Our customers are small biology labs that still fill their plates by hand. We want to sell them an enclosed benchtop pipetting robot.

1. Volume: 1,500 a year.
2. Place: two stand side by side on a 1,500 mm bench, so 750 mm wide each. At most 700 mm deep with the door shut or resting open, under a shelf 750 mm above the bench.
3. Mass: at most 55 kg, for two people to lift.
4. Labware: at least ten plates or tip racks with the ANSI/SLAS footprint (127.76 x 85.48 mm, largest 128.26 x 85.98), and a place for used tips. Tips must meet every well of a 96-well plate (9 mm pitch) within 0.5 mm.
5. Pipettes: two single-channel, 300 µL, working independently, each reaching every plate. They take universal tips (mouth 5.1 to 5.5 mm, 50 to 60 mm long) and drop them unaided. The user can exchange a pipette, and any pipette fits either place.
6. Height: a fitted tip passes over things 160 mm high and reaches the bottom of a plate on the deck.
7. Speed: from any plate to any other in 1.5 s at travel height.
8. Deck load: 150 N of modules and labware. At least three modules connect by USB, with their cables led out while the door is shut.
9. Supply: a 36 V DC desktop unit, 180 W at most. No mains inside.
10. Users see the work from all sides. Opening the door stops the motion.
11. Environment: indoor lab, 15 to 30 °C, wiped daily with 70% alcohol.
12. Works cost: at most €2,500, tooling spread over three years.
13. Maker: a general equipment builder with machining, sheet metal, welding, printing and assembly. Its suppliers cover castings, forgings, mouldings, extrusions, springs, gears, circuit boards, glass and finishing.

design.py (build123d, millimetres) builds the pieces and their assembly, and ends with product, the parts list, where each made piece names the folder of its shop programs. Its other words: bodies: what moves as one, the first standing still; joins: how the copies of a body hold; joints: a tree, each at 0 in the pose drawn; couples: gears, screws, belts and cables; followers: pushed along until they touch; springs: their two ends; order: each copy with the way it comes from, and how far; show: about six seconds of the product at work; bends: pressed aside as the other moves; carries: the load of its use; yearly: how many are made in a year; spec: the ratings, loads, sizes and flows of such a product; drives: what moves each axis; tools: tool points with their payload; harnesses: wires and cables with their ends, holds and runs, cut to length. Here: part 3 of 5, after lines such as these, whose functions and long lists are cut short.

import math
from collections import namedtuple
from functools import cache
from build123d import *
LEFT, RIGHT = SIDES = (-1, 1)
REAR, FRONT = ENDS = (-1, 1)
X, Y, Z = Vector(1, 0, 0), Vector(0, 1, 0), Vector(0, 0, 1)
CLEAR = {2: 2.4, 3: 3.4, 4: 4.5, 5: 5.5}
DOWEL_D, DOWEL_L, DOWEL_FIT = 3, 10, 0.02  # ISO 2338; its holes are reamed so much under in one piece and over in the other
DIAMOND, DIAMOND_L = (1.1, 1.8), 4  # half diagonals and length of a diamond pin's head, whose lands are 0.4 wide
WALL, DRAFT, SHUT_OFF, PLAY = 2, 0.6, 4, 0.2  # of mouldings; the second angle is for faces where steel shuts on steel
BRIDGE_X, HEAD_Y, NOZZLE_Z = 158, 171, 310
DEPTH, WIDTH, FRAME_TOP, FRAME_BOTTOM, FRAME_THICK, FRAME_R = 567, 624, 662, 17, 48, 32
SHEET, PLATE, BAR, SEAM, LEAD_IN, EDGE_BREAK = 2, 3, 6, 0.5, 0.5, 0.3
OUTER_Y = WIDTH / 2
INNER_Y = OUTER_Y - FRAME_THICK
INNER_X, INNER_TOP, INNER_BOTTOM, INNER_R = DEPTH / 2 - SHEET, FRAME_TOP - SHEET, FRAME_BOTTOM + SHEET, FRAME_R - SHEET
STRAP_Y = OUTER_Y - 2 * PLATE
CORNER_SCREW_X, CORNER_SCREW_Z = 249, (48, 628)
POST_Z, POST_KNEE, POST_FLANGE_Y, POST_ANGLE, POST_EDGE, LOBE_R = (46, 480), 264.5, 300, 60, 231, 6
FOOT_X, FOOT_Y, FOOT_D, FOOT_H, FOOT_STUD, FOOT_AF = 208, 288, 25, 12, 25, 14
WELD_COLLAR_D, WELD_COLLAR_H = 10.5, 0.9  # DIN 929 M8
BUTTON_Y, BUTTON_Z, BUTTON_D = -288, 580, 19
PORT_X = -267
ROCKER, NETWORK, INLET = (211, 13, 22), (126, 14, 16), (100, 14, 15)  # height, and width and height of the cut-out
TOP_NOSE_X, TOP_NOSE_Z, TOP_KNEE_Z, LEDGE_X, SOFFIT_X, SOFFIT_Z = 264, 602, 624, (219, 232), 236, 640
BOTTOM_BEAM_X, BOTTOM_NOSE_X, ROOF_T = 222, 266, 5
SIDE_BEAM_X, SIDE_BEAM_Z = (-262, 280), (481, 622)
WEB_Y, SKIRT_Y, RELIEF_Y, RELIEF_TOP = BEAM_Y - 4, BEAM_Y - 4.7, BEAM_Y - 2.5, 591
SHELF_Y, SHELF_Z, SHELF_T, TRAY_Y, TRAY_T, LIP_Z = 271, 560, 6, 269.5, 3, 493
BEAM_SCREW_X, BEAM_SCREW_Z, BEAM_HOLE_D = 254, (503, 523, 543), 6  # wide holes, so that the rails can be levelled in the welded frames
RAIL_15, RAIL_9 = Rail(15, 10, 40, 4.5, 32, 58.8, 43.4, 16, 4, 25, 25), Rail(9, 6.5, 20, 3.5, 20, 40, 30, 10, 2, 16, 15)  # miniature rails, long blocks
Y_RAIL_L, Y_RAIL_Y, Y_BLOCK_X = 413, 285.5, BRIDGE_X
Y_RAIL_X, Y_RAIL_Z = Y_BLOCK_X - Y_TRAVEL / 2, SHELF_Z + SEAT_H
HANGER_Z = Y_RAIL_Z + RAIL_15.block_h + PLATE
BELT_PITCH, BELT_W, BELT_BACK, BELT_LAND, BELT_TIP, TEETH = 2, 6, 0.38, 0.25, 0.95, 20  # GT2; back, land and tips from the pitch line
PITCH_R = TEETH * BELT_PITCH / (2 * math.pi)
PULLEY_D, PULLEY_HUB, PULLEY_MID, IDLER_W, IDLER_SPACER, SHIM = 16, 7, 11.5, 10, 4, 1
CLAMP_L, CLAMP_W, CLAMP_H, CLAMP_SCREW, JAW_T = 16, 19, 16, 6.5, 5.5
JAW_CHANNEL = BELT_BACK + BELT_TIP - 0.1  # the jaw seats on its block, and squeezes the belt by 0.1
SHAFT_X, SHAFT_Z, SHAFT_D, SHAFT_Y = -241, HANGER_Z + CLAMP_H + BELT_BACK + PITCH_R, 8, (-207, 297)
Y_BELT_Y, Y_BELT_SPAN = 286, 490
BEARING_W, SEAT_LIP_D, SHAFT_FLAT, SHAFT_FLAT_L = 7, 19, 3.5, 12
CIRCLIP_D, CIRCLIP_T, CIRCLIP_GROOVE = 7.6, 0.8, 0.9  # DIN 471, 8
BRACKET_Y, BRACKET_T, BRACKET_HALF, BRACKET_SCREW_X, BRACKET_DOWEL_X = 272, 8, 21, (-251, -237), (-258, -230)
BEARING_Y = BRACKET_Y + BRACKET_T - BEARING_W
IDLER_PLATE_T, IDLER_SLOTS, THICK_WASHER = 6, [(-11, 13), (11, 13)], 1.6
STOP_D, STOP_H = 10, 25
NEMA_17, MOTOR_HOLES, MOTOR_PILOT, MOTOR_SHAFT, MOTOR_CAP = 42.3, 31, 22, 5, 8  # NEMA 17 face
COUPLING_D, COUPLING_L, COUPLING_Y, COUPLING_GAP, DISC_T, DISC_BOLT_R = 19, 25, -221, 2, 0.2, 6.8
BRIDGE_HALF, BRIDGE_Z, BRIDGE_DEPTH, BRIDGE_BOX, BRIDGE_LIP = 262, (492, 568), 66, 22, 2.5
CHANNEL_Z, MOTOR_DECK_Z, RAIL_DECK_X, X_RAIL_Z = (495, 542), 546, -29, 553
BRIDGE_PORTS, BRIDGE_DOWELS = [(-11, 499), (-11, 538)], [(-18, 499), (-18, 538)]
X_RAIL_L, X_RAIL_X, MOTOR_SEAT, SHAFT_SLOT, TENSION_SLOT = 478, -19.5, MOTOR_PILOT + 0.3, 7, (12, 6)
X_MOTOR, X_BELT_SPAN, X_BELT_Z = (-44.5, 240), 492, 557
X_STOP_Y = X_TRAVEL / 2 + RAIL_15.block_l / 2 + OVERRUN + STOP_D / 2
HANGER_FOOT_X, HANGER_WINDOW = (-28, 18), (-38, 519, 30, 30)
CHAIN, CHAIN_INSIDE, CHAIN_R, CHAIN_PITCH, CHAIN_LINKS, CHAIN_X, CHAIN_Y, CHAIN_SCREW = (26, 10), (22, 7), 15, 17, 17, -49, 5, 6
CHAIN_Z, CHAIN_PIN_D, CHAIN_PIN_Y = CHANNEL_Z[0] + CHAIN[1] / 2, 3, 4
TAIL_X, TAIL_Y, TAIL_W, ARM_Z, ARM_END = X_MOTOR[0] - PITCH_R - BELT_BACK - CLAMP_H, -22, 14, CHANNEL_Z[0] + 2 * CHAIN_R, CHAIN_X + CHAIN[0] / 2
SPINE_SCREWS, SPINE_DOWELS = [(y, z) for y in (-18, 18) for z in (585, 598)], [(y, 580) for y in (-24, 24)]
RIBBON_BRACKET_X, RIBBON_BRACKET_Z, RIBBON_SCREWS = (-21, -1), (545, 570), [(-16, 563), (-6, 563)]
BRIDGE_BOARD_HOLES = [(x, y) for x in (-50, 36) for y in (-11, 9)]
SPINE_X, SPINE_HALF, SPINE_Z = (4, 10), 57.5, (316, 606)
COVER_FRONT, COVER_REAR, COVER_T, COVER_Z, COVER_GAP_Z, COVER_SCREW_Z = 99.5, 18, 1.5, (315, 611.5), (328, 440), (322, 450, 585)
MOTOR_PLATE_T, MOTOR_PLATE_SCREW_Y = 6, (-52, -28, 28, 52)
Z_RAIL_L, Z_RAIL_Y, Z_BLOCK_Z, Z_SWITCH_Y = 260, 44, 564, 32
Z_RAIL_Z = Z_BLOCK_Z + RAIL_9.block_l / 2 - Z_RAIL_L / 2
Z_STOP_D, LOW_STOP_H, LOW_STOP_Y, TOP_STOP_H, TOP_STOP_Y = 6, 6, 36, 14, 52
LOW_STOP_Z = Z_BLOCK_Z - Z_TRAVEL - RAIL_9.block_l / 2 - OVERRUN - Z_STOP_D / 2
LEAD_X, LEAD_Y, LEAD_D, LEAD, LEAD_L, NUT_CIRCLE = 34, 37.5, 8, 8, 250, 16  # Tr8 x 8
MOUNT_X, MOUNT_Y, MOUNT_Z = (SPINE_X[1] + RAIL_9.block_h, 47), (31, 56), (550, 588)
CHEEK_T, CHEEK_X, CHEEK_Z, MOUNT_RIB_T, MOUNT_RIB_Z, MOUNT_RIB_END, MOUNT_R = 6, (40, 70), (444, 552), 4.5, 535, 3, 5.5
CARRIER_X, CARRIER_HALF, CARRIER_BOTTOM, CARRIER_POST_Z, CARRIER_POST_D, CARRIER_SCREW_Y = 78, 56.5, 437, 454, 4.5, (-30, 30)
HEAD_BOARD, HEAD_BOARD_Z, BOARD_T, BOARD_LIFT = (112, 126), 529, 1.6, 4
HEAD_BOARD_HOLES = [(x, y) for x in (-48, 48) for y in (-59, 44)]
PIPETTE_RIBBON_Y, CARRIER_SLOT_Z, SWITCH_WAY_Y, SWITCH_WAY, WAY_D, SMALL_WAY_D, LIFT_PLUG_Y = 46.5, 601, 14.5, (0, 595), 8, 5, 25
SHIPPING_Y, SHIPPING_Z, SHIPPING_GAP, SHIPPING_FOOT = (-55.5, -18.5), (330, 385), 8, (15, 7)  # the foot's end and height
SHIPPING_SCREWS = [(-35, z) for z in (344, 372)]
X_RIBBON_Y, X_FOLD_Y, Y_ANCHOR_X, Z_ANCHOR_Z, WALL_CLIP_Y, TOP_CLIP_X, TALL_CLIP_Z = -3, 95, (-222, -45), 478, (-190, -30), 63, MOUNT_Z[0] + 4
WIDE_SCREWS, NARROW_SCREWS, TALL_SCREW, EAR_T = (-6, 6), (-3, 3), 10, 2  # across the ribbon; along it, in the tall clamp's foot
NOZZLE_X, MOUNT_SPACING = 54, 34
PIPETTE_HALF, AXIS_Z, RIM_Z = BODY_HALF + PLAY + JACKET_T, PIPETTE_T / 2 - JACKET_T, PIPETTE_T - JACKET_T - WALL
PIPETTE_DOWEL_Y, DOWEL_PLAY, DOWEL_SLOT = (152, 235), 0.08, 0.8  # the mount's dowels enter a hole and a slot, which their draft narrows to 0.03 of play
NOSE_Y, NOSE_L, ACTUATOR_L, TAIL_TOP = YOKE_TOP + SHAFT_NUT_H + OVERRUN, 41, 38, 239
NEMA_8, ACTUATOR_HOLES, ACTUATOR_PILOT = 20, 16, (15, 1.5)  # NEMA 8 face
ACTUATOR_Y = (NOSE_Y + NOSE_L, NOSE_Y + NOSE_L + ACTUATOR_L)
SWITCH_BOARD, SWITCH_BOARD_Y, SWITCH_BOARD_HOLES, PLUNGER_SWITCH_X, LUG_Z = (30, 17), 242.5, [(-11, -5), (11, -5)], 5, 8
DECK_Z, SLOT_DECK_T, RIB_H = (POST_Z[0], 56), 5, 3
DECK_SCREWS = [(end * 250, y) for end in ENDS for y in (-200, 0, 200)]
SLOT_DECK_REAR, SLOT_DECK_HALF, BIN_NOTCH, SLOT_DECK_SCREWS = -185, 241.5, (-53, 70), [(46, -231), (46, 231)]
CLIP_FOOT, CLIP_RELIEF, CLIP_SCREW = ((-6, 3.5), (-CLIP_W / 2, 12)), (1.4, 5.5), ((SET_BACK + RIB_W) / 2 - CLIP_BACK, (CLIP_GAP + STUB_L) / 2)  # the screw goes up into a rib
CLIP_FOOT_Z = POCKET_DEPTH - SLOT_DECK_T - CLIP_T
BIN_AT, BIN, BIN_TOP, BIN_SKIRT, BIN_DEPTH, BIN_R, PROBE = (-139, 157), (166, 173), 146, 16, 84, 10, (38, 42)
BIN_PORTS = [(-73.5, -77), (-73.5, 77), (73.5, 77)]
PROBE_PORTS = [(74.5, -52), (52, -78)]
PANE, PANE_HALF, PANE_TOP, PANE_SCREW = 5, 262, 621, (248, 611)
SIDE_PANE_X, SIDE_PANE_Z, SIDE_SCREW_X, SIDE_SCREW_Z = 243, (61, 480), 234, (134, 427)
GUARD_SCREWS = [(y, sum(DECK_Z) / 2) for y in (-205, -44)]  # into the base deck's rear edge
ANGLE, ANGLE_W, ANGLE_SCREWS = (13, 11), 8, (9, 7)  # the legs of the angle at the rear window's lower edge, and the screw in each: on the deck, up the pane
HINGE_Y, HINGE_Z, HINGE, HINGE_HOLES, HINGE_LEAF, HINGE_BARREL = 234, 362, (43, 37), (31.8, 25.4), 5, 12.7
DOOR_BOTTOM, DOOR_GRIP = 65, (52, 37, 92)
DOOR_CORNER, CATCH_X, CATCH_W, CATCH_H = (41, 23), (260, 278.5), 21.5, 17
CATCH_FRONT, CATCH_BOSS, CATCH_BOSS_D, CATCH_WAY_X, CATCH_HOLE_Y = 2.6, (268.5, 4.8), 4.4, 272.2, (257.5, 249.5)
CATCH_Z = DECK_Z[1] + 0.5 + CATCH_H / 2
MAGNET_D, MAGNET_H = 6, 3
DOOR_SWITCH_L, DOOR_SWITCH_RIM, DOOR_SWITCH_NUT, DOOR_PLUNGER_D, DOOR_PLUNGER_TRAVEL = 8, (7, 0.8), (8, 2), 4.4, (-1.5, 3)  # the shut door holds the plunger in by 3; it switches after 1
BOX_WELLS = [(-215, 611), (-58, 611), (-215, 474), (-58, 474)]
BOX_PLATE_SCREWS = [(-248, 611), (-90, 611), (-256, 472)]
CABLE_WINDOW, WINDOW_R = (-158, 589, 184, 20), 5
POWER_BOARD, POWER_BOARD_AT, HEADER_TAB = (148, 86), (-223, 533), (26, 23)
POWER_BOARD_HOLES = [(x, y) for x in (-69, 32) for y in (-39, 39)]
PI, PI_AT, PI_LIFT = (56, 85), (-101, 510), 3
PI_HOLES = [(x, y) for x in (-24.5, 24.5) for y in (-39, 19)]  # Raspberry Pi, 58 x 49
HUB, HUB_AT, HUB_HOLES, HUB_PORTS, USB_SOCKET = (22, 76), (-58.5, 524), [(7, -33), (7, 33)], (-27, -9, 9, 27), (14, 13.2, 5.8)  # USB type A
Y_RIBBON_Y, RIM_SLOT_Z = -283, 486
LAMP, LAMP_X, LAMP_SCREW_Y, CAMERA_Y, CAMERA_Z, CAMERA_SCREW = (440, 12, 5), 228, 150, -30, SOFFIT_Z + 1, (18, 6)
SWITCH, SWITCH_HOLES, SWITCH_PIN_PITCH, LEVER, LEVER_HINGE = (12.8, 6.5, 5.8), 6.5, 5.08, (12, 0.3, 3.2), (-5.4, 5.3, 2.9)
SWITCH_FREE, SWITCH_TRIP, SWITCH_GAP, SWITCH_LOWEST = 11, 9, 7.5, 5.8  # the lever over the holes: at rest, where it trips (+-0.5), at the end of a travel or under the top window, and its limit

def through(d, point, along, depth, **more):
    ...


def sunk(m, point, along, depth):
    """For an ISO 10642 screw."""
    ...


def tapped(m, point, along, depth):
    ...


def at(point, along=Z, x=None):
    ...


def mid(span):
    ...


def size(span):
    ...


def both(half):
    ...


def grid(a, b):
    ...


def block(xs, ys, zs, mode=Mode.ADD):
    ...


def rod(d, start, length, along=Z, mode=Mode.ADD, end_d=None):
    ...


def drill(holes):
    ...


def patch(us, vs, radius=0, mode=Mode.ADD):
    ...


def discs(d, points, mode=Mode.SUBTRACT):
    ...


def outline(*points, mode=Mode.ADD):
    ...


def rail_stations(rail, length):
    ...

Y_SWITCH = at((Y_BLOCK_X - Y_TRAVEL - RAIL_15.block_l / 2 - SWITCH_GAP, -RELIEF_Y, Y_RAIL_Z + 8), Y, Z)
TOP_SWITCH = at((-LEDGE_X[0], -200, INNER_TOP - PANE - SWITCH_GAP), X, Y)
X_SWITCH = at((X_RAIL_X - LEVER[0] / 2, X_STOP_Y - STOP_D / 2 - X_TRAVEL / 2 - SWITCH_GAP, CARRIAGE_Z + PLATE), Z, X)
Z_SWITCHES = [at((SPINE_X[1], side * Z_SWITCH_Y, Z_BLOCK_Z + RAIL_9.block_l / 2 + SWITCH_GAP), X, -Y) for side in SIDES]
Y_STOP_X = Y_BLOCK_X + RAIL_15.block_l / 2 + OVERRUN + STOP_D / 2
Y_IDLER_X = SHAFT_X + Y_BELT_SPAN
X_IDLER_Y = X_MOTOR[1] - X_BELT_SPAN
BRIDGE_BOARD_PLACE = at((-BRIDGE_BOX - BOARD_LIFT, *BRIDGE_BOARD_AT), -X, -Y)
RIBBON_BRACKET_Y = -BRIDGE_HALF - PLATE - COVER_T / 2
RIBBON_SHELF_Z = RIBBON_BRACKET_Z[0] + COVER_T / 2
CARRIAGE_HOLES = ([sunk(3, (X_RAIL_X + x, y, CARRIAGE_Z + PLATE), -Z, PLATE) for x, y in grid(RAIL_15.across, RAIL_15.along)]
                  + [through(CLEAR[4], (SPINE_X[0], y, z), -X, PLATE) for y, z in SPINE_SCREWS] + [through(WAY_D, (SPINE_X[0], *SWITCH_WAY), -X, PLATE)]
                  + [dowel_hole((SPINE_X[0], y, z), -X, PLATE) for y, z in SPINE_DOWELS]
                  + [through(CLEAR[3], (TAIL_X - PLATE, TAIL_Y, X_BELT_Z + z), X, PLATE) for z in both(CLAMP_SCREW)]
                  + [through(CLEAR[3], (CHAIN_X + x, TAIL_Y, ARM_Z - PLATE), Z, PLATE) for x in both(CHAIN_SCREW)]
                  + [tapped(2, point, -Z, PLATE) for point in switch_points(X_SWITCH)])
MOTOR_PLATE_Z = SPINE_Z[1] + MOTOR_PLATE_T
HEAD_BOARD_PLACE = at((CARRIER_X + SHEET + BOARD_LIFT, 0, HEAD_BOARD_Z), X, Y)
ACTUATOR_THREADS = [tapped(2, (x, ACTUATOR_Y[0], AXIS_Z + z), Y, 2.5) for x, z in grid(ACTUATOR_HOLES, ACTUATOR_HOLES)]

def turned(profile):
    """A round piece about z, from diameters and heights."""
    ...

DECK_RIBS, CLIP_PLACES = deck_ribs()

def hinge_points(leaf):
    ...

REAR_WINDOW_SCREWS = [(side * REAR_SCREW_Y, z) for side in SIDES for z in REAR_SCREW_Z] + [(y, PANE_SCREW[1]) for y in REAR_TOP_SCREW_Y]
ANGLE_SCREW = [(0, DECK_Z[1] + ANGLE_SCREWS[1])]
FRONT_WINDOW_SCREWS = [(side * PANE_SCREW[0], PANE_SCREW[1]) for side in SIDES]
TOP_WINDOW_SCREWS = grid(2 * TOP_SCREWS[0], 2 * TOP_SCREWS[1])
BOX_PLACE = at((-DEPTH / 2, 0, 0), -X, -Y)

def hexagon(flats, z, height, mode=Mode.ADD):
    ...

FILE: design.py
@cache
def make_nut(d, flats, height):
    with BuildPart() as nut:
        hexagon(flats, 0, height)
        Hole(d / 2)
    return nut.part


@cache
def make_nylon_nut(d, flats, steel, height):
    with BuildPart() as nut:
        hexagon(flats, 0, steel)
        rod(0.94 * flats, (0, 0, steel), height - steel, end_d=0.8 * flats)
        Hole(d / 2)
    return nut.part


def make_weld_nut():
    with BuildPart() as nut:
        hexagon(14, 0, 6.5 - WELD_COLLAR_H)
        rod(WELD_COLLAR_D, (0, 0, 0), WELD_COLLAR_H, -Z)
        Hole(4)
    return nut.part


def make_dowel():
    with BuildPart() as pin:
        rod(DOWEL_D, (0, 0, 0), DOWEL_L)
        chamfer(pin.edges().filter_by(GeomType.CIRCLE), 0.3)
    return pin.part


def make_diamond_pin():
    """Its head is relieved along x, where the round dowel stands, so that it only clocks the piece and takes up 0.1 of error in their distance."""
    narrow, wide = DIAMOND
    with BuildPart() as pin:
        add(make_dowel())
        with BuildSketch(Plane.XY.offset(DOWEL_L)):
            with BuildSketch(mode=Mode.PRIVATE) as head:
                outline((narrow, 0), (0, wide), (-narrow, 0), (0, -wide))
                Circle((DOWEL_D - DOWEL_FIT / 2) / 2, mode=Mode.INTERSECT)
            Circle(DOWEL_D)
            add(head.sketch_local, mode=Mode.SUBTRACT)
        extrude(amount=-DIAMOND_L, mode=Mode.SUBTRACT)
    return pin.part


def make_circlip():
    eyes = [(5.6, y) for y in both(1.9)]
    with BuildPart() as ring:
        with BuildSketch():
            Circle(CIRCLIP_D / 2 + 1.5)
            discs(3, eyes, Mode.ADD)
            discs(1.2, eyes)
            Circle(CIRCLIP_D / 2, mode=Mode.SUBTRACT)
            patch((0, SHAFT_D), both(0.5), mode=Mode.SUBTRACT)
        extrude(amount=-CIRCLIP_T)
    return ring.part


def make_square_nut():
    with BuildPart() as nut:
        block(both(3.5), both(3.5), (0, 3.5))
        Hole(2)
    return nut.part


def make_clinch_nut():
    return turned([(4, -0.9), (5.4, -0.9), (5.4, 0), (7.9, 0), (7.9, 2), (4, 2)])


def make_o_ring(bore, cord):
    with BuildPart() as ring:
        Torus((bore + cord) / 2, cord / 2)
    return ring.part


def rail_section(rail, play=0):
    w, h = rail.width / 2 + play, rail.height
    half = [(w, 0), (w, 0.45 * h), (w - 1, 0.58 * h), (w - 1, 0.68 * h), (w, 0.8 * h), (w, h + play)]
    with BuildSketch(Plane.YZ) as section:
        outline(*half, *[(-y, z) for y, z in half[::-1]])
    return section.sketch


def make_rail(rail, length):
    with BuildPart() as bar:
        extrude(rail_section(rail), amount=length / 2, both=True)
        with Locations(*[(x, 0, rail.height) for x in rail_stations(rail, length)]):
            CounterBoreHole(1.75, 3, rail.sink)
    return bar.part


def block_threads(rail):
    return [tapped(3, (x, y, rail.block_h), -Z, 4 if rail.width > 9 else 3) for x, y in grid(rail.along, rail.across)]


def make_rail_block(rail):
    with BuildPart() as runner:
        block(both(rail.steel_l / 2), both(rail.block_w / 2), (rail.gap, rail.block_h))
        block(both(rail.block_l / 2), both(rail.block_w / 2 - 0.4), (rail.gap, rail.block_h - 0.5))  # end caps and seals
        extrude(rail_section(rail, 0.05), amount=rail.block_l / 2, both=True, mode=Mode.SUBTRACT)
        drill(block_threads(rail))
    return runner.part


MOTOR_THREADS = [tapped(3, (x, y, 0), -Z, 4.5) for x, y in grid(MOTOR_HOLES, MOTOR_HOLES)]


def motor_socket(length):
    return Vector(0, -NEMA_17 / 2, MOTOR_CAP / 2 - length)


def make_motor_caps(length, bore):
    with BuildPart() as caps:
        for zs in ((-MOTOR_CAP, 0), (-length, MOTOR_CAP - length)):
            block(both(NEMA_17 / 2), both(NEMA_17 / 2), zs)
        chamfer(caps.edges().filter_by(Axis.Z), 4)
        rod(MOTOR_PILOT - 0.05, (0, 0, 0), 2)
        rod(bore + 0.1, (0, 0, -length), length + 2, mode=Mode.SUBTRACT)
        with Locations(motor_socket(length)):
            Box(10.2, 9.4, 4.9, mode=Mode.SUBTRACT)  # JST PH socket
        drill(MOTOR_THREADS)
    return caps.part


def make_motor_stator(length):
    with BuildPart() as stack:
        block(both(NEMA_17 / 2), both(NEMA_17 / 2), (MOTOR_CAP - length, -MOTOR_CAP))
        chamfer(stack.edges().filter_by(Axis.Z), 5)
        Hole(13, length)
    return stack.part


def make_motor_rotor(length, d, front, rear=0):
    with BuildPart() as rotor:
        rod(d, (0, 0, -length - rear), length + rear + front)
        chamfer(rotor.edges().filter_by(GeomType.CIRCLE), 0.5)
        rod(25.6, (0, 0, MOTOR_CAP + 0.1 - length), length - 2 * MOTOR_CAP - 0.2)
        if d == MOTOR_SHAFT:
            for zs in ((4, front), (-length - 1, -length - rear - 2)):
                block((d / 2 - 0.5, d), both(d), zs, Mode.SUBTRACT)  # flats for the set screws
    return rotor.part


def make_lead_nut():
    with BuildPart() as nut:
        rod(10.2, (0, 0, -1.5), 15)
        rod(22, (0, 0, 0), 3.5)
        with PolarLocations(NUT_CIRCLE / 2, 4):
            Hole(1.75)
        Hole(LEAD_D / 2 + 0.05)
    return nut.part


def toothed_wheel(z):
    """Twenty GT2 teeth between two flanges, their middle at z."""
    with BuildSketch(Plane.XY.offset(z)) as teeth:
        Circle(PITCH_R - BELT_LAND)
        with PolarLocations(PITCH_R - BELT_LAND, TEETH, 180 / TEETH):
            Rectangle(1.5, 1.3, mode=Mode.SUBTRACT)
    extrude(teeth.sketch, amount=3.5, both=True)
    for start in (z - 4.5, z + 3.5):
        rod(PULLEY_D, (0, 0, start), 1)


def pulley_threads(bore):
    return [tapped(3, way * (PULLEY_D / 2) + Z * (PULLEY_HUB / 2), -way, (PULLEY_D - bore) / 2 + 0.6) for way in (X, Y)]


def make_pulley(bore):
    with BuildPart() as pulley:
        rod(PULLEY_D, (0, 0, 0), PULLEY_HUB)
        toothed_wheel(PULLEY_MID)
        Hole(bore / 2 + 0.01)
        drill(pulley_threads(bore))
    return pulley.part


def make_idler():
    with BuildPart() as idler:
        toothed_wheel(IDLER_W / 2)
        Hole(4.03)
        rod(9.06, (0, 0, 2.95), IDLER_W - 5.9, mode=Mode.SUBTRACT)
    return idler.part


def make_idler_race():
    return turned([(5.05, 0), (8, 0), (8, 3), (9, 3), (9, IDLER_W - 3), (8, IDLER_W - 3), (8, IDLER_W), (5.05, IDLER_W)])


def make_belt(span):
    """Round two pulleys about z, at x = 0 and x = span."""
    def point(s, rise):
        lap, s = divmod(s, span + math.pi * PITCH_R)
        turn = max(s - span, 0) / PITCH_R
        x, y = min(s, span) + (PITCH_R + rise) * math.sin(turn), (PITCH_R + rise) * math.cos(turn)
        return (span - x, -y) if lap else (x, y)
    tooth = [(-0.62, -BELT_LAND), (-0.35, -BELT_TIP), (0.35, -BELT_TIP), (0.62, -BELT_LAND)]
    inside = Wire.make_polygon([point((k + 0.5) * BELT_PITCH + s, rise) for k in range(2 * span // BELT_PITCH + TEETH) for s, rise in tooth])
    with BuildPart() as belt:
        with BuildSketch(mode=Mode.PRIVATE) as back:
            with Locations((span / 2, 0)):
                SlotCenterToCenter(span, 2 * (PITCH_R + BELT_BACK))
        extrude(Face(back.wire(), [inside]).moved(Pos(0, 0, -BELT_W / 2)), amount=BELT_W, dir=Z)
    return belt.part


def make_belt_jaw():
    with BuildPart() as jaw:
        block(both(CLAMP_L / 2), both(CLAMP_W / 2), (-JAW_CHANNEL, JAW_T))
        block(both(CLAMP_L / 2), both(BELT_W / 2 + 0.5), (-JAW_CHANNEL, 0), Mode.SUBTRACT)
        with GridLocations(BELT_PITCH, 1, CLAMP_L // BELT_PITCH, 1):
            Box(0.7, BELT_W + 1, 1.2)
        drill([through(CLEAR[3], (0, y, JAW_T), -Z, JAW_T + JAW_CHANNEL) for y in both(CLAMP_SCREW)])
    return jaw.part


COUPLING_THREADS = [tapped(3, way * (COUPLING_D / 2) + Z * z, -way, (COUPLING_D - bore) / 2 + 0.6) for z, bore in ((4, MOTOR_SHAFT), (COUPLING_L - 4, SHAFT_D)) for way in (X, -Y)]


def make_coupling():
    """One steel disc, bolted to each hub in turn: it carries this end of the cross shaft, and bends so that no moment reaches the motor."""
    middle = COUPLING_L / 2
    with BuildPart() as coupling:
        rod(COUPLING_D - 0.6, (0, 0, middle - DISC_T / 2), DISC_T)
        for end in ENDS:
            rod(COUPLING_D, (0, 0, middle + end * COUPLING_GAP / 2), middle - COUPLING_GAP / 2, Z * end)
            with BuildSketch(Plane.XY.offset(middle)):
                with PolarLocations(DISC_BOLT_R, 2, 45 * end):
                    Circle(2)
            extrude(amount=end * COUPLING_GAP / 2)
        Hole(MOTOR_SHAFT / 2 + 0.01)
        rod(SHAFT_D + 0.02, (0, 0, COUPLING_L), middle, -Z, Mode.SUBTRACT)
        rod(SHAFT_D + 0.5, (0, 0, middle - COUPLING_GAP / 2), COUPLING_GAP, mode=Mode.SUBTRACT)
        drill(COUPLING_THREADS)
    return coupling.part


def make_switch(on_board=False):
    """Lies on its side, the lever towards +y. For a board its pins are bent down."""
    length, height, thick = SWITCH
    with BuildPart() as case:
        block(both(length / 2), (-1.5, height - 1.5), (0, thick))
        drill([through(2.1, (x, 0, 0), Z, thick) for x in both(SWITCH_HOLES / 2)])
        with Locations(LEVER_HINGE):
            Cylinder(0.65, LEVER[2] + 0.2, mode=Mode.SUBTRACT)
        for x in (-SWITCH_PIN_PITCH, 0, SWITCH_PIN_PITCH):
            if on_board:
                block((x - 0.45, x + 0.45), (-2.5, -1.5), (0, thick / 2))
            else:
                block((x - 0.8, x + 0.8), (-4.5, -1.5), (thick / 2 - 0.2, thick / 2 + 0.2))
    return case.part


def make_switch_lever():
    with BuildPart() as lever:
        Cylinder(0.6, LEVER[2])
        Box(*LEVER, align=(Align.MIN, Align.CENTER, Align.CENTER))
    return lever.part


def lever_angle(height):
    return math.degrees(math.asin((height - LEVER_HINGE[1] - LEVER[1] / 2) / LEVER[0]))


def make_grommet(hole, bore, panel):
    flange = 2 * hole - bore
    return turned([(bore, -1), (flange, -1), (flange, 0), (hole, 0), (hole, panel), (flange, panel), (flange, panel + 1), (bore, panel + 1)])


def make_edge_strip():
    """As it lies round the cables' window."""
    width, height = CABLE_WINDOW[2:]
    with BuildPart() as strip:
        for grow, thick, mode in ((1.5, SHEET + 1.6, Mode.ADD), (1.5, SHEET, Mode.SUBTRACT), (0, SHEET, Mode.ADD), (-0.8, SHEET + 1.6, Mode.SUBTRACT)):
            with BuildSketch():
                RectangleRounded(width + 2 * grow, height + 2 * grow, WINDOW_R + grow)
            extrude(amount=thick / 2, both=True, mode=mode)
    return strip.part


def make_door_switch():
    bore, floor = DOOR_PLUNGER_D + 0.1, -2 - size(DOOR_PLUNGER_TRAVEL)
    rim_d, rim_h = DOOR_SWITCH_RIM
    return turned([(bore, 0), (rim_d, 0), (rim_d, -rim_h), (MAGNET_D, -rim_h), (MAGNET_D, -DOOR_SWITCH_L), (0, -DOOR_SWITCH_L), (0, floor), (bore + 0.6, floor), (bore + 0.6, -1), (bore, -1)])


def make_door_plunger():
    d, collar = DOOR_PLUNGER_D, -1 - DOOR_PLUNGER_TRAVEL[1]
    return turned([(0, collar - 1), (d + 0.6, collar - 1), (d + 0.6, collar), (d, collar), (d, -0.4), (d - 1, 0.1), (0, 0.1)])


def make_hinge_leaf(leaf):
    """Adjustable torque hinge about y; the upper leaf has the outer knuckles, the lower the middle one and the pin."""
    width, height = HINGE
    with BuildPart() as wing:
        with BuildSketch(Plane.YZ.offset(-HINGE_BARREL / 2)):
            patch(both(width / 2), (leaf * (HINGE_BARREL / 2 + 0.4), leaf * height / 2), 2.5)
        extrude(amount=HINGE_LEAF)
        for ys in ((-width / 2, -10.6), (10.6, width / 2)) if leaf > 0 else (both(10.5),):
            rod(HINGE_BARREL, (0, ys[0], 0), size(ys), Y)
            block((-HINGE_BARREL / 2, HINGE_LEAF - HINGE_BARREL / 2), ys, (leaf, leaf * 10))
        rod(5.1 if leaf > 0 else 5, (0, -width / 2, 0), width, Y, Mode.SUBTRACT if leaf > 0 else Mode.ADD)
        drill([sunk(4, (HINGE_LEAF - HINGE_BARREL / 2, y, leaf * HINGE_HOLES[1] / 2), -X, HINGE_LEAF) for y in both(HINGE_HOLES[0] / 2)])
    return wing.part


def make_foot():
    with BuildPart() as foot:
        rod(FOOT_D, (0, 0, 0), FOOT_H / 2)
        fillet(foot.edges().sort_by(Axis.Z)[-1], 2.5)
        hexagon(FOOT_AF, FOOT_H / 2, FOOT_H / 2)
        rod(8, (0, 0, FOOT_H), FOOT_STUD)
    return foot.part


def snap_in(port, depth, bezel):
    """The case of a panel part: a bezel on z = 0, and a sprung barb at top and bottom behind the face plate."""
    width, height = port[1] / 2 - 0.1, port[2] / 2 - 0.1
    with BuildSketch() as face:
        RectangleRounded(2 * width + 2.4, 2 * height + 2.4, 1.2)
    extrude(face.sketch, amount=bezel)
    block(both(width), both(height), (-depth, 0))
    for side in SIDES:
        block(both(width), (side * (height - 1.6), side * (height - 0.8)), (max(2 - depth, -16), -1), Mode.SUBTRACT)
        with BuildSketch(Plane.YZ) as barb:
            outline((side * height, -PLATE), (side * (height + 0.5), -PLATE), (side * height, -PLATE - 4))
        extrude(barb.sketch, amount=3, both=True)


def make_rocker_switch():
    with BuildPart() as switch:
        snap_in(ROCKER, 13, 2)
        with BuildSketch(Plane.YZ):
            outline((-9, 2), (9, 2), (9, 6), (0, 3.2), (-9, 2.6))
        extrude(amount=5, both=True)
        for y in both(3.5):
            block(both(2.4), (y - 0.4, y + 0.4), (-20, -13))
    return switch.part


def make_network_socket():
    """A coupler: it snaps in bare, and the patch lead is plugged into its upper side afterwards."""
    with BuildPart() as jack:
        snap_in(NETWORK, 30, 0.8)
        block(both(5.9), (-2.5, 4.4), (-14, 1), Mode.SUBTRACT)  # RJ45
        block(both(3.1), (-5, 0), (-14, 1), Mode.SUBTRACT)
        block(both(5.9), (-6, 8), (-28, -21.1), Mode.SUBTRACT)
        block(both(3.1), (-6, 8), (-22, -18.6), Mode.SUBTRACT)
    return jack.part


def make_power_inlet():
    with BuildPart() as jack:
        snap_in(INLET, 18, 1)
        with BuildSketch(Plane.XY.offset(1)):  # four-pin power DIN
            Circle(5.2)
            Circle(4.2, mode=Mode.SUBTRACT)
            discs(1.6, grid(4.2, 3.6), Mode.ADD)
        extrude(amount=-10, mode=Mode.SUBTRACT)
        for x in both(3):
            block((x - 1, x + 1), both(0.25), (-22, -18))
    return jack.part


def make_button():
    return turned([(0, -30), (17, -30), (17, -16), (BUTTON_D, -16), (BUTTON_D, 0), (22, 0), (22, 0.8), (19, 2), (17, 2), (17, 1), (14, 1), (14, 2.3), (0, 2.3)])


def make_cable_holder():
    """Magnetic base with a crossed eye for a tie."""
    with BuildPart() as holder:
        rod(13, (0, 0, 0), 4)
        for plane in (Plane.XZ, Plane.YZ):
            with BuildSketch(plane):
                patch(both(7.5), (1, 13), 5)
                patch(both(4.5), (5, 10), 2, Mode.SUBTRACT)
            extrude(amount=2.5, both=True)
    return holder.part


def make_cable_clip():
    """Magnetic base with a flat eye, and a shorter finger above it; a lead lies between the two."""
    with BuildPart() as clip:
        rod(13, (0, 0, 0), 2.5)
        for ys, width, length, eye in (((-4.5, -1.2), 9, 16, 4.5), ((1.5, 4), 7, 12.5, 0)):
            with BuildSketch(Plane.XZ.offset(-ys[1])):
                patch(both(width / 2), (1, length - width / 2))
                discs(width, [(0, length - width / 2)], Mode.ADD)
                if eye:
                    discs(eye, [(0, length - width / 2)])
            extrude(amount=size(ys))
        fillet([edge for face in clip.faces().filter_by(Axis.Y) for edge in face.edges() if edge.center().Z > 3], 0.6)
    return clip.part


PI_T, PI_NETWORK_X, PI_USB_X, PI_PORT_Y, PI_HEADER, PI_HEADER_H = 1.4, 17.7, (-1, -19), PI[1] / 2 + 2, (-24.5, -10), 8.5


def make_computer():
    with BuildPart() as computer:
        with BuildSketch():
            RectangleRounded(*PI, 3)
            discs(2.75, PI_HOLES)
        extrude(amount=PI_T)
        for x, y, width, length, height in ((PI_NETWORK_X, PI_PORT_Y - 10.5, 16, 21, 13.5), *((x, PI_PORT_Y - 8.5, 14, 17, 15.5) for x in PI_USB_X), (*PI_HEADER, 5, 51, PI_HEADER_H),
                                            (-3, -15, 14, 14, 2), (-6, 15, 8, 8, 1), (-14, -31, 12, 10, 1.5), (23.5, -10.5, 11, 15, 6.5), (26, -32, 6, 8, 3)):
            with Locations((x, y, PI_T + height / 2)):
                Box(width, length, height)
    return computer.part


def make_usb_hub():
    (depth, width, height), mouth = USB_SOCKET, -HUB[0] / 2 - WALL
    with BuildPart() as hub:
        with BuildSketch():
            RectangleRounded(*HUB, 2)
            discs(2.75, HUB_HOLES)
        extrude(amount=PI_T)
        block((4, 10), both(4), (PI_T, PI_T + 1.5))
        block((-7, -1), (HUB[1] / 2 - 3.5, HUB[1] / 2), (PI_T, PI_T + 5))
        for y in HUB_PORTS:
            block((mouth, mouth + depth), (y - width / 2, y + width / 2), (PI_T, PI_T + height))
            block((mouth, mouth + 9), (y - 6.25, y + 6.25), (PI_T + 0.35, PI_T + height - 0.35), Mode.SUBTRACT)
            block((mouth + 0.5, mouth + 9), (y - 5.5, y + 5.5), (PI_T + 3, PI_T + 4.8))
    return hub.part


CAMERA_HOLES = [through(CLEAR[3], (EAR_T, y, CAMERA_SCREW[1]), -X, EAR_T) for y in both(CAMERA_SCREW[0])]
LAMP_HOLES = [through(CLEAR[3], (0, y, -LAMP[2]), Z, LAMP[2]) for y in both(LAMP_SCREW_Y)]


def make_camera():
    with BuildPart() as camera:
        with BuildSketch(Plane.XZ):
            outline((0, 12), (14, 12), (14, 2), (2, -8), (0, -8))
        extrude(amount=14, both=True)
        rod(9, (8, 0, -3), 4, Vector(10, 0, -12).normalized())
        with BuildSketch(Plane.YZ), Locations((0, CAMERA_SCREW[1])):
            SlotCenterToCenter(2 * CAMERA_SCREW[0], 8)
        extrude(amount=EAR_T)
        drill(CAMERA_HOLES)
    return camera.part


def make_lamp():
    with BuildPart() as bar:
        block(both(LAMP[1] / 2), both(LAMP[0] / 2), (-LAMP[2], 0))
        fillet(bar.edges().filter_by(Axis.Y).group_by(Axis.Z)[0], 3)
        drill(LAMP_HOLES)
    return bar.part


CLIP_SLOT, ANCHOR_SLOT, POST_SLOT, TIE_H = 1.6, 2.1, 9, 4  # above their bases: the middle of the slot in a wide, a narrow and a tall ribbon clip, the saddle of a tie mount
WIDE_SLOT, NARROW_SLOT = 0.6, 1
CHAIN_END_THREADS = [tapped(3, (x, 0, 0), Z, 4) for x in both(CHAIN_SCREW)]


def ribbon_clip(width, slot, height):
    """The ribbon passes along x."""
    block(both(4), both(width / 2 + 1.5), (0, height + CLIP_SLOT))
    block(both(4), both(width / 2 + 0.3), (height - slot / 2, height + slot / 2), Mode.SUBTRACT)


def clip_holes(slot, screws, height=CLIP_SLOT):
    base = height - slot / 2
    return [sunk(2, (0, y, base), -Z, base) for y in screws]


def make_ribbon_clip(width, slot, screws, height=CLIP_SLOT):
    """Its screws lie flush under the ribbon, and go in through the lid."""
    with BuildPart() as clip:
        ribbon_clip(width, slot, height)
        drill(clip_holes(slot, screws, height) + [through(4.7, (0, y, height), Z, CLIP_SLOT) for y in screws])
    return clip.part


def make_tall_ribbon_clip():
    with BuildPart() as clip:
        ribbon_clip(11, NARROW_SLOT, POST_SLOT)
        with BuildSketch():
            patch((0, TALL_SCREW + 4), both(4), 2)
            discs(CLEAR[3], [(TALL_SCREW, 0)])
        extrude(amount=EAR_T)
    return clip.part


def make_chain_end():
    """It clamps the ribbon, which passes along y; the last link snaps between its ears."""
    with BuildPart() as bracket:
        block(both(CHAIN[0] / 2), both(TAIL_W / 2), (0, CHAIN[1]))
        block(both(CHAIN_INSIDE[0] / 2), both(TAIL_W / 2), [CHAIN[1] / 2 + z for z in both(0.3)], Mode.SUBTRACT)
        for side in SIDES:
            ear = side * (CHAIN[0] / 2 + 1)
            block((side * CHAIN[0] / 2, ear), (-TAIL_W / 2 - 2 * CHAIN_PIN_Y, 0), (0, CHAIN[1]))
            rod(CHAIN_PIN_D, (ear, -TAIL_W / 2 - CHAIN_PIN_Y, CHAIN[1] / 2), 1.6, X * -side)
        drill(CHAIN_END_THREADS)
    return bracket.part


def make_cable_chain():
    fixed, moving, centre_z = CHAIN_Y - TAIL_W / 2, HEAD_Y + TAIL_Y - TAIL_W / 2, CHAIN_Z + CHAIN_R
    bend = (fixed + moving + math.pi * CHAIN_R - CHAIN_LINKS * CHAIN_PITCH) / 2
    with BuildPart() as chain:
        with BuildLine(Plane.YZ.offset(CHAIN_X), mode=Mode.PRIVATE) as middle:
            Line((fixed, CHAIN_Z), (bend, CHAIN_Z))
            ThreePointArc((bend, CHAIN_Z), (bend - CHAIN_R, centre_z), (bend, centre_z + CHAIN_R))
            Line((bend, centre_z + CHAIN_R), (moving, centre_z + CHAIN_R))
        way = middle.wire()
        with BuildSketch(Plane.XZ.offset(-fixed)):
            with Locations((CHAIN_X, CHAIN_Z)):
                Rectangle(*CHAIN)
                Rectangle(*CHAIN_INSIDE, mode=Mode.SUBTRACT)
        sweep(path=way)
        with Locations(*(at(way @ (k / CHAIN_LINKS), way % (k / CHAIN_LINKS), X) for k in range(1, CHAIN_LINKS))):  # open between the cross bars
            Box(CHAIN_INSIDE[0], CHAIN[1] + 4, CHAIN_PITCH / 2, mode=Mode.SUBTRACT)
        drill([through(CHAIN_PIN_D + 0.1, way @ end - Vector(CHAIN[0] / 2, CHAIN_PIN_Y), X, CHAIN[0]) for end in (0, 1)])
    return chain.part


def make_tie_mount():
    with BuildPart() as pad:
        block(both(6), both(6), (0, 1.2))
        block(both(3.5), both(2), (0, TIE_H))
        block(both(2), both(2), (1.2, 2.8), Mode.SUBTRACT)
    return pad.part


def make_actuator():
    (low, high), (pilot_d, pilot_h) = ACTUATOR_Y, ACTUATOR_PILOT
    with BuildPart() as case:
        block(both(NEMA_8 / 2), ACTUATOR_Y, [AXIS_Z + z for z in both(NEMA_8 / 2)])
        chamfer(case.edges().filter_by(Axis.Y), 2)
        rod(pilot_d, (0, low, AXIS_Z), pilot_h, -Y)
        rod(9, (0, high, AXIS_Z), 1, Y)
        rod(3.1, (0, low - pilot_h, AXIS_Z), pilot_h + ACTUATOR_L + 1, Y, Mode.SUBTRACT)
        drill(ACTUATOR_THREADS)
    return case.part


def make_actuator_nose():
    root = ACTUATOR_Y[0] - ACTUATOR_PILOT[1]
    return turned([(3.06, NOSE_Y), (8, NOSE_Y), (8, root - 5), (12, root - 5), (12, root), (3.06, root)])


# ---- Where the pieces stand

def upright(y, end=FRONT, x=0, z=0):
    """A flat piece parallel to the sides, turned over for the rear."""
    return at((x, y, z), Y * -end, X * end)


def across(x, side=RIGHT):
    """A flat piece parallel to the door, turned over for the left."""
    return at((x, 0, 0), X * side, Y * side)


def on(place, points, z=0, along=Z):
    return [place * at((x, y, z), along) for x, y in points]


def over(place, holes, rise=0):
    return [place * at(h.at - h.along * rise, -h.along) for h in holes]


HERE, ABOUT = Location(), Rot(0, 0, 180)
BRIDGE, HEAD = Pos(BRIDGE_X, 0, 0), Pos(BRIDGE_X, HEAD_Y, 0)
NAME = {LEFT: "left", RIGHT: "right"}
FACE = {side: upright(side * (OUTER_Y - PLATE / 2), -side) for side in SIDES}
SIDE_PANE = {side: upright(side * (POST_FLANGE_Y + SHEET / 2 + PANE / 2), -side) for side in SIDES}
FRONT_PANE, REAR_PANE, TOP_PANE = across(INNER_X + PANE / 2), across(-INNER_X - PANE / 2), Pos(0, 0, INNER_TOP - PANE / 2)
GUARD_PANE = across(-INNER_X - 1.5 * PANE)
CATCH = {side: at((0, side * INNER_Y, CATCH_Z), Y * -side, X) for side in SIDES}
DOOR_CORNERS = [Pos(INNER_X + PANE / 2, side * (PANE_HALF - DOOR_CORNER[0] / 2), DOOR_BOTTOM - 1.5 * WALL + DOOR_CORNER[1]) for side in SIDES]
PORTS = {port: upright(-OUTER_Y, x=PORT_X, z=port[0]) for port in (ROCKER, NETWORK, INLET)}
BIN_PLACE, ANGLE_PLACE = Pos(*BIN_AT, DECK_Z[1]), Pos(-INNER_X, 0, DECK_Z[1])
LABWARE_CLIPS = [Pos(0, 0, DECK_Z[1] + SLOT_DECK_T) * place for place in CLIP_PLACES]
CAMERA, LAMPS = Pos(-LEDGE_X[0], CAMERA_Y, CAMERA_Z), [Pos(end * LAMP_X, 0, SOFFIT_Z) for end in ENDS]
Y_MOTOR_PLACE = at((SHAFT_X, -BRACKET_Y, SHAFT_Z), -Y, -Z)
Y_MOTOR_CASE = Y_MOTOR_PLACE * Rot(0, 0, -90)  # socket up
X_MOTOR_PLACE = BRIDGE * Pos(*X_MOTOR, CHANNEL_Z[1])
LIFT_MOTORS = [HEAD * at((LEAD_X, side * LEAD_Y, MOTOR_PLATE_Z), -Z, X * -side) for side in SIDES]
MOTOR_PULLEYS = [Y_MOTOR_PLACE * at((0, 0, Y_BELT_Y - BRACKET_Y + PULLEY_MID), -Z, X), X_MOTOR_PLACE * Pos(0, 0, X_BELT_Z - CHANNEL_Z[1] - PULLEY_MID)]
SHAFT_PULLEY, COUPLING = at((SHAFT_X, Y_BELT_Y + PULLEY_MID, SHAFT_Z), -Y, -Z), at((SHAFT_X, COUPLING_Y, SHAFT_Z), Y, -Z)
BEARING = at((SHAFT_X, BEARING_Y, SHAFT_Z), Y)

BEAM_WASHERS = {side: [at((end * BEAM_SCREW_X, side * SKIRT_Y, z), Y * -side) for end in ENDS for z in BEAM_SCREW_Z] for side in SIDES}
BRACKET_DOWELS, BRACKET_DIAMONDS = ([Pos(x, side * (BRACKET_Y + BRACKET_T / 2), SHELF_Z - SHELF_T) for side in SIDES] for x in BRACKET_DOWEL_X)
MOUNT_DOWELS = [HEAD * at((NOZZLE_X, side * (MOUNT_Y[0] + CHEEK_T), NOZZLE_Z + y), Y * -side) for side in SIDES for y in PIPETTE_DOWEL_Y]
ROUND_PINS, DIAMOND_PINS = ([*(BRIDGE * at((x, side * (BRIDGE_HALF + PLATE - DOWEL_L), z), Y * side, Z) for side in SIDES), HEAD * at((SPINE_X[1], *on_spine), -X, Y)]
                            for (x, z), on_spine in zip(BRIDGE_DOWELS, SPINE_DOWELS))
SHIPPING_SPACERS = [HEAD * at((SPINE_X[0], y, z), -X) for y, z in SHIPPING_SCREWS]
IDLERS = [at((Y_IDLER_X, side * (Y_BELT_Y + IDLER_W / 2), SHAFT_Z), Y * -side, X) for side in SIDES] + [BRIDGE * Pos(X_MOTOR[0], X_IDLER_Y, X_BELT_Z - IDLER_W / 2)]
CLAMPS = [Pos(Y_BLOCK_X, side * Y_BELT_Y, HANGER_Z) for side in SIDES] + [HEAD * at((TAIL_X, TAIL_Y, X_BELT_Z), X, Y)]
JAW_Z = CLAMP_H + JAW_CHANNEL
STOPS = [Pos(Y_STOP_X, side * Y_RAIL_Y, Y_RAIL_Z) for side in SIDES] + [BRIDGE * Pos(X_RAIL_X, side * X_STOP_Y, X_RAIL_Z) for side in SIDES]
LOW_STOPS = [HEAD * at((SPINE_X[1], side * LOW_STOP_Y, LOW_STOP_Z), X) for side in SIDES]
TOP_STOPS = [HEAD * Pos(LEAD_X, side * TOP_STOP_Y, MOUNT_Z[1]) for side in SIDES]
FRAME_NUTS = [at((end * x, side * y, z), Y * -side, X) for side in SIDES for end in ENDS
              for x, y, zs in ((CORNER_SCREW_X, STRAP_Y, CORNER_SCREW_Z), (SIDE_SCREW_X, POST_FLANGE_Y - SHEET / 2, SIDE_SCREW_Z)) for z in zs]
SWITCH_SEATS = [Y_SWITCH, TOP_SWITCH, HEAD * X_SWITCH, *(HEAD * place for place in Z_SWITCHES)]
SWITCHES = [*SWITCH_SEATS[:-1], SWITCH_SEATS[-1] * at((0, 0, SWITCH[2]), -Z, -X)]  # the right lift's is turned over
PIPETTE = {side: HEAD * at((NOZZLE_X, side * (MOUNT_SPACING / 2 + AXIS_Z), NOZZLE_Z), Y * -side, X * side) for side in SIDES}
PLUNGER_SWITCHES = [PIPETTE[side] * Pos(PLUNGER_SWITCH_X, TAIL_TOP + SWITCH_GAP, LUG_Z + BOARD_T) * ABOUT for side in SIDES]
LEVER_HEIGHTS = [SWITCH_FREE, SWITCH_GAP, SWITCH_FREE] + [SWITCH_GAP] * 4
LEVERS = [place * Pos(LEVER_HINGE) * Rot(0, 0, lever_angle(height)) for place, height in zip(SWITCHES + PLUNGER_SWITCHES, LEVER_HEIGHTS)]
POWER_BOARD_PLACE, PI_PLACE = BOX_PLACE * Pos(-POWER_BOARD_AT[0], POWER_BOARD_AT[1], BOARD_LIFT), BOX_PLACE * Pos(-PI_AT[0], PI_AT[1], PI_LIFT)
HUB_PLACE, DOOR_SWITCH = BOX_PLACE * Pos(-HUB_AT[0], HUB_AT[1], PI_LIFT), at((CATCH_X[1], -CATCH_HOLE_Y[1], CATCH_Z), X, Z)
TRAY_Z = SIDE_BEAM_Z[0] + TRAY_T
WIDE_CLIPS = [*(Pos(x, Y_RIBBON_Y, TRAY_Z) for x in Y_ANCHOR_X), BRIDGE * Pos(mid(RIBBON_BRACKET_X), Y_RIBBON_Y, RIBBON_SHELF_Z),
              *(BRIDGE * at((-BRIDGE_BOX, y, HANGER_WINDOW[1]), -X, Y) for y in WALL_CLIP_Y), HEAD * Pos(TOP_CLIP_X, X_RIBBON_Y, MOTOR_PLATE_Z)]
IDLER_WASHERS = {side: [at((Y_IDLER_X + x, side * (WEB_Y - IDLER_PLATE_T), SHAFT_Z + z), Y * -side) for x, z in IDLER_SLOTS] for side in SIDES}
CHAIN_ENDS = [BRIDGE * Pos(CHAIN_X, CHAIN_Y, CHANNEL_Z[0]), HEAD * Pos(CHAIN_X, TAIL_Y, ARM_Z)]
NARROW_CLIPS = [HEAD * at((CARRIER_X, side * PIPETTE_RIBBON_Y, Z_ANCHOR_Z), -X, Z) for side in SIDES]
TALL_CLIPS = [HEAD * at((MOUNT_X[1], side * PIPETTE_RIBBON_Y, TALL_CLIP_Z), X, Z) for side in SIDES]
POST_OUT = Vector(-math.sin(math.radians(POST_ANGLE)), -math.cos(math.radians(POST_ANGLE)))
POST_BACK = Vector(-POST_KNEE, -INNER_Y - SHEET / 2) + Z.cross(POST_OUT) * 29 + POST_OUT * SHEET / 2  # on the hidden side of the rear left post
WEB_TIE_X, WEB_TIE_Z, SOFFIT_TIE = 218, (615, 584), (226, -257)  # the button's lead passes behind the belt, the front lamp's ahead of the lift motors
TIE_ROWS = {"sill": ("Left rim-1", [Pos(x, -300, INNER_BOTTOM) for x in (-180, -60, 60, 180)]),
            "post": ("Post-1", [at(POST_BACK + Z * z, POST_OUT, Z) for z in (70, 180, 290, 420)]),
            "rim": ("Left rim-1", [at((-INNER_X, -299, z), X, Z) for z in (510, 555, 620)]),
            "corner": ("Left rim-1", [at((-INNER_X, -271, CABLE_WINDOW[1]), X, Y)]),
            "top": ("Left rim-1", [at((x, -285, INNER_TOP), -Z, X) for x in (-200, -65, 70, 205)]),
            "nose": ("Rear top beam-1", [at((-TOP_NOSE_X, y, 611), X, Z) for y in (-187, -90)]),
            "plate": ("Electronics plate-1", [at((-DEPTH / 2, -170, 607), -X, Y)]),
            "lift": ("Motor plate-1", [HEAD * Pos(68, side * 22, MOTOR_PLATE_Z) for side in SIDES]),
            "switches": ("Motor plate-1", [HEAD * at((44, 0, SPINE_Z[1]), -Z, X)]),
            "web": ("Left side beam-1", [at((WEB_TIE_X, -y, z), Y, Z) for y, z in zip((WEB_Y, RELIEF_Y), WEB_TIE_Z)]),
            "soffit": ("Front top beam-1", [at((*SOFFIT_TIE, SOFFIT_Z), -Z, Y)])}
TIES = {row + str(k) * (len(places) > 1): (base, place) for row, (base, places) in TIE_ROWS.items() for k, place in enumerate(places, 1)}


def on_axis(y):
    """On the axis of each pipette, pointing up."""
    return [place * at((0, y, AXIS_Z), Y) for place in PIPETTE.values()]


def set_screws(place, holes, seats):
    return [place * at(Z * h.at.Z - h.along * (seat + 5), -h.along) for h, seat in zip(holes, seats)]


CAP, BUTTON, PAN, SUNK, SET, TAPPING = "ISO4762 ", "ISO7380 ", "ISO7045 ", "ISO10642 ", "ISO4026 ", "TAPPING "
FASTENERS = {  # those of the drives, rails, stops and gantry go in with medium threadlocker; none of it comes near the polycarbonate
    "deck": (CAP + "M4x10", on(HERE, DECK_SCREWS, DECK_Z[0] - ROOF_T, -Z)),
    "slot deck": (SUNK + "M4x12", on(HERE, SLOT_DECK_SCREWS, DECK_Z[1] + SLOT_DECK_T)),
    "bin": (BUTTON + "M4x20", on(Pos(*BIN_AT, 0), BIN_PORTS + PROBE_PORTS, DECK_Z[0], -Z)),
    "rear window": (BUTTON + "M4x10", on(REAR_PANE, REAR_WINDOW_SCREWS, -PANE / 2, -Z)),
    "front window": (BUTTON + "M4x10", on(FRONT_PANE, FRONT_WINDOW_SCREWS, PANE / 2 + 0.8)),
    "top window": (BUTTON + "M4x10", on(TOP_PANE, TOP_WINDOW_SCREWS, PANE / 2 + 0.8)),
    "hinges": (SUNK + "M4x16", on(FRONT_PANE, hinge_points(1), PANE / 2 + HINGE_LEAF)),
    "door": (SUNK + "M4x16", on(FRONT_PANE, hinge_points(-1), PANE / 2 + HINGE_LEAF)),
    "electronics plate": (BUTTON + "M4x8", on(BOX_PLACE, [(-y, z) for y, z in BOX_PLATE_SCREWS])),
    "electronics cover": (BUTTON + "M4x8", on(BOX_PLACE, [(-y, z) for y, z in BOX_WELLS], WALL)),
    "power board": (BUTTON + "M3x6", on(POWER_BOARD_PLACE, POWER_BOARD_HOLES, BOARD_T)),
    "computer": (CAP + "M2.5x6", on(PI_PLACE, PI_HOLES, PI_T) + on(HUB_PLACE, HUB_HOLES, PI_T)),
    "y motor": (BUTTON + "M3x12", over(Y_MOTOR_PLACE, MOTOR_THREADS, BRACKET_T)),
    "y pulley": (SET + "M3x5", set_screws(MOTOR_PULLEYS[0], pulley_threads(MOTOR_SHAFT), (2, 2.5))),
    "shaft pulley": (SET + "M3x5", set_screws(SHAFT_PULLEY, pulley_threads(SHAFT_D), (SHAFT_FLAT, 4))),
    "coupling": (SET + "M3x5", set_screws(COUPLING, COUPLING_THREADS, (2, 2.5, SHAFT_FLAT, 4))),
    "x motor": (BUTTON + "M3x8", over(X_MOTOR_PLACE, MOTOR_THREADS, MOTOR_DECK_Z - CHANNEL_Z[1])),
    "x pulley": (SET + "M3x5", set_screws(MOTOR_PULLEYS[1], pulley_threads(MOTOR_SHAFT), (2, 2.5))),
    "x idler": (BUTTON + "M5x30", on(BRIDGE, [(X_MOTOR[0], X_IDLER_Y)], CHANNEL_Z[1] - 1, -Z)),
    "x rail": (CAP + "M3x10", on(BRIDGE, [(X_RAIL_X, y) for y in rail_stations(RAIL_15, X_RAIL_L)], X_RAIL_Z + RAIL_15.height - RAIL_15.sink)),
    "x stops": (BUTTON + "M4x30", [place * Pos(0, 0, STOP_H) for place in STOPS[2:]]),
    "x clamp": (CAP + "M3x30", on(CLAMPS[2], [(0, y) for y in both(CLAMP_SCREW)], -PLATE, -Z)),
    "fixed chain end": (BUTTON + "M3x6", on(CHAIN_ENDS[0], [(x, 0) for x in both(CHAIN_SCREW)], -PLATE, -Z)),
    "moving chain end": (BUTTON + "M3x6", on(CHAIN_ENDS[1], [(x, 0) for x in both(CHAIN_SCREW)], -PLATE, -Z)),
    "bridge board": (CAP + "M3x10", on(BRIDGE * BRIDGE_BOARD_PLACE, BRIDGE_BOARD_HOLES, BOARD_T)),
    "ribbon bracket": (BUTTON + "M3x5", [BRIDGE * at((x, RIBBON_BRACKET_Y - COVER_T / 2, z), -Y) for x, z in RIBBON_SCREWS]),
    "carriage": (SUNK + "M3x6", over(HEAD, CARRIAGE_HOLES[:4])),
    "spine": (BUTTON + "M4x8", [HEAD * at((SPINE_X[0] - PLATE, y, z), -X) for y, z in SPINE_SCREWS]),
    "lift rails": (CAP + "M3x8", [HEAD * at((SPINE_X[1] + RAIL_9.height - RAIL_9.sink, side * Z_RAIL_Y, Z_RAIL_Z + z), X) for side in SIDES for z in rail_stations(RAIL_9, Z_RAIL_L)]),
    "lift stops": (CAP + "M3x12", [place * Pos(0, 0, LOW_STOP_H) for place in LOW_STOPS]),
    "lift motors": (CAP + "M3x10", [screw for place in LIFT_MOTORS for screw in over(place, MOTOR_THREADS, MOTOR_PLATE_T)]),
    "motor plate": (BUTTON + "M3x12", on(HEAD, [(mid(SPINE_X), y) for y in MOTOR_PLATE_SCREW_Y], MOTOR_PLATE_Z)),
    "carrier post": (BUTTON + "M3x12", [HEAD * at((SPINE_X[0], 0, CARRIER_POST_Z), -X)]),
    "carrier": (BUTTON + "M3x8", [HEAD * at((CARRIER_X + SHEET, y, z), X) for y, z in [(0, CARRIER_POST_Z), *((y, MOTOR_PLATE_Z - MOTOR_PLATE_T / 2) for y in CARRIER_SCREW_Y)]]),
    "motion board": (BUTTON + "M3x6", on(HEAD * HEAD_BOARD_PLACE, HEAD_BOARD_HOLES, BOARD_T)),
    "shipping": (CAP + "M3x16", [place * Pos(0, 0, SHIPPING_GAP + SHEET) for place in SHIPPING_SPACERS]),
    "labware clips": (PAN + "M2x3", [place * at((*CLIP_SCREW, CLIP_FOOT_Z), -Z) for place in LABWARE_CLIPS]),
    "angle": (BUTTON + "M3x8", [ANGLE_PLACE * Pos(ANGLE_SCREWS[0], 0, COVER_T)]),
    "window edge": (BUTTON + "M3x16", on(REAR_PANE, ANGLE_SCREW, -PANE / 2 - 0.5, -Z)),
    "cable guard": (BUTTON + "M4x20", on(GUARD_PANE, GUARD_SCREWS, -PANE / 2, -Z)),
    "camera": (BUTTON + "M3x6", over(CAMERA, CAMERA_HOLES)),
    "rear lamp": (BUTTON + "M3x8", over(LAMPS[0], LAMP_HOLES)),
    "front lamp": (BUTTON + "M3x8", over(LAMPS[1], LAMP_HOLES)),
    "carrier clips": (SUNK + "M2x4", [screw for place in NARROW_CLIPS for screw in over(place, clip_holes(NARROW_SLOT, NARROW_SCREWS, ANCHOR_SLOT))]),
}
for job, places in (("tray clips", WIDE_CLIPS[:2]), ("bracket clip", WIDE_CLIPS[2:3]), ("wall clips", WIDE_CLIPS[3:5]), ("top clip", WIDE_CLIPS[5:])):
    FASTENERS[job] = (SUNK + "M2x4", [screw for place in places for screw in over(place, clip_holes(WIDE_SLOT, WIDE_SCREWS))])
for job, place in zip(("y switch", "top switch", "x switch", "left switch", "right switch"), SWITCH_SEATS):
    FASTENERS[job] = (CAP + ("M2x8" if job[0] in "xy" else "M2x10"), on(place, [(x, 0) for x in both(SWITCH_HOLES / 2)], SWITCH[2]))
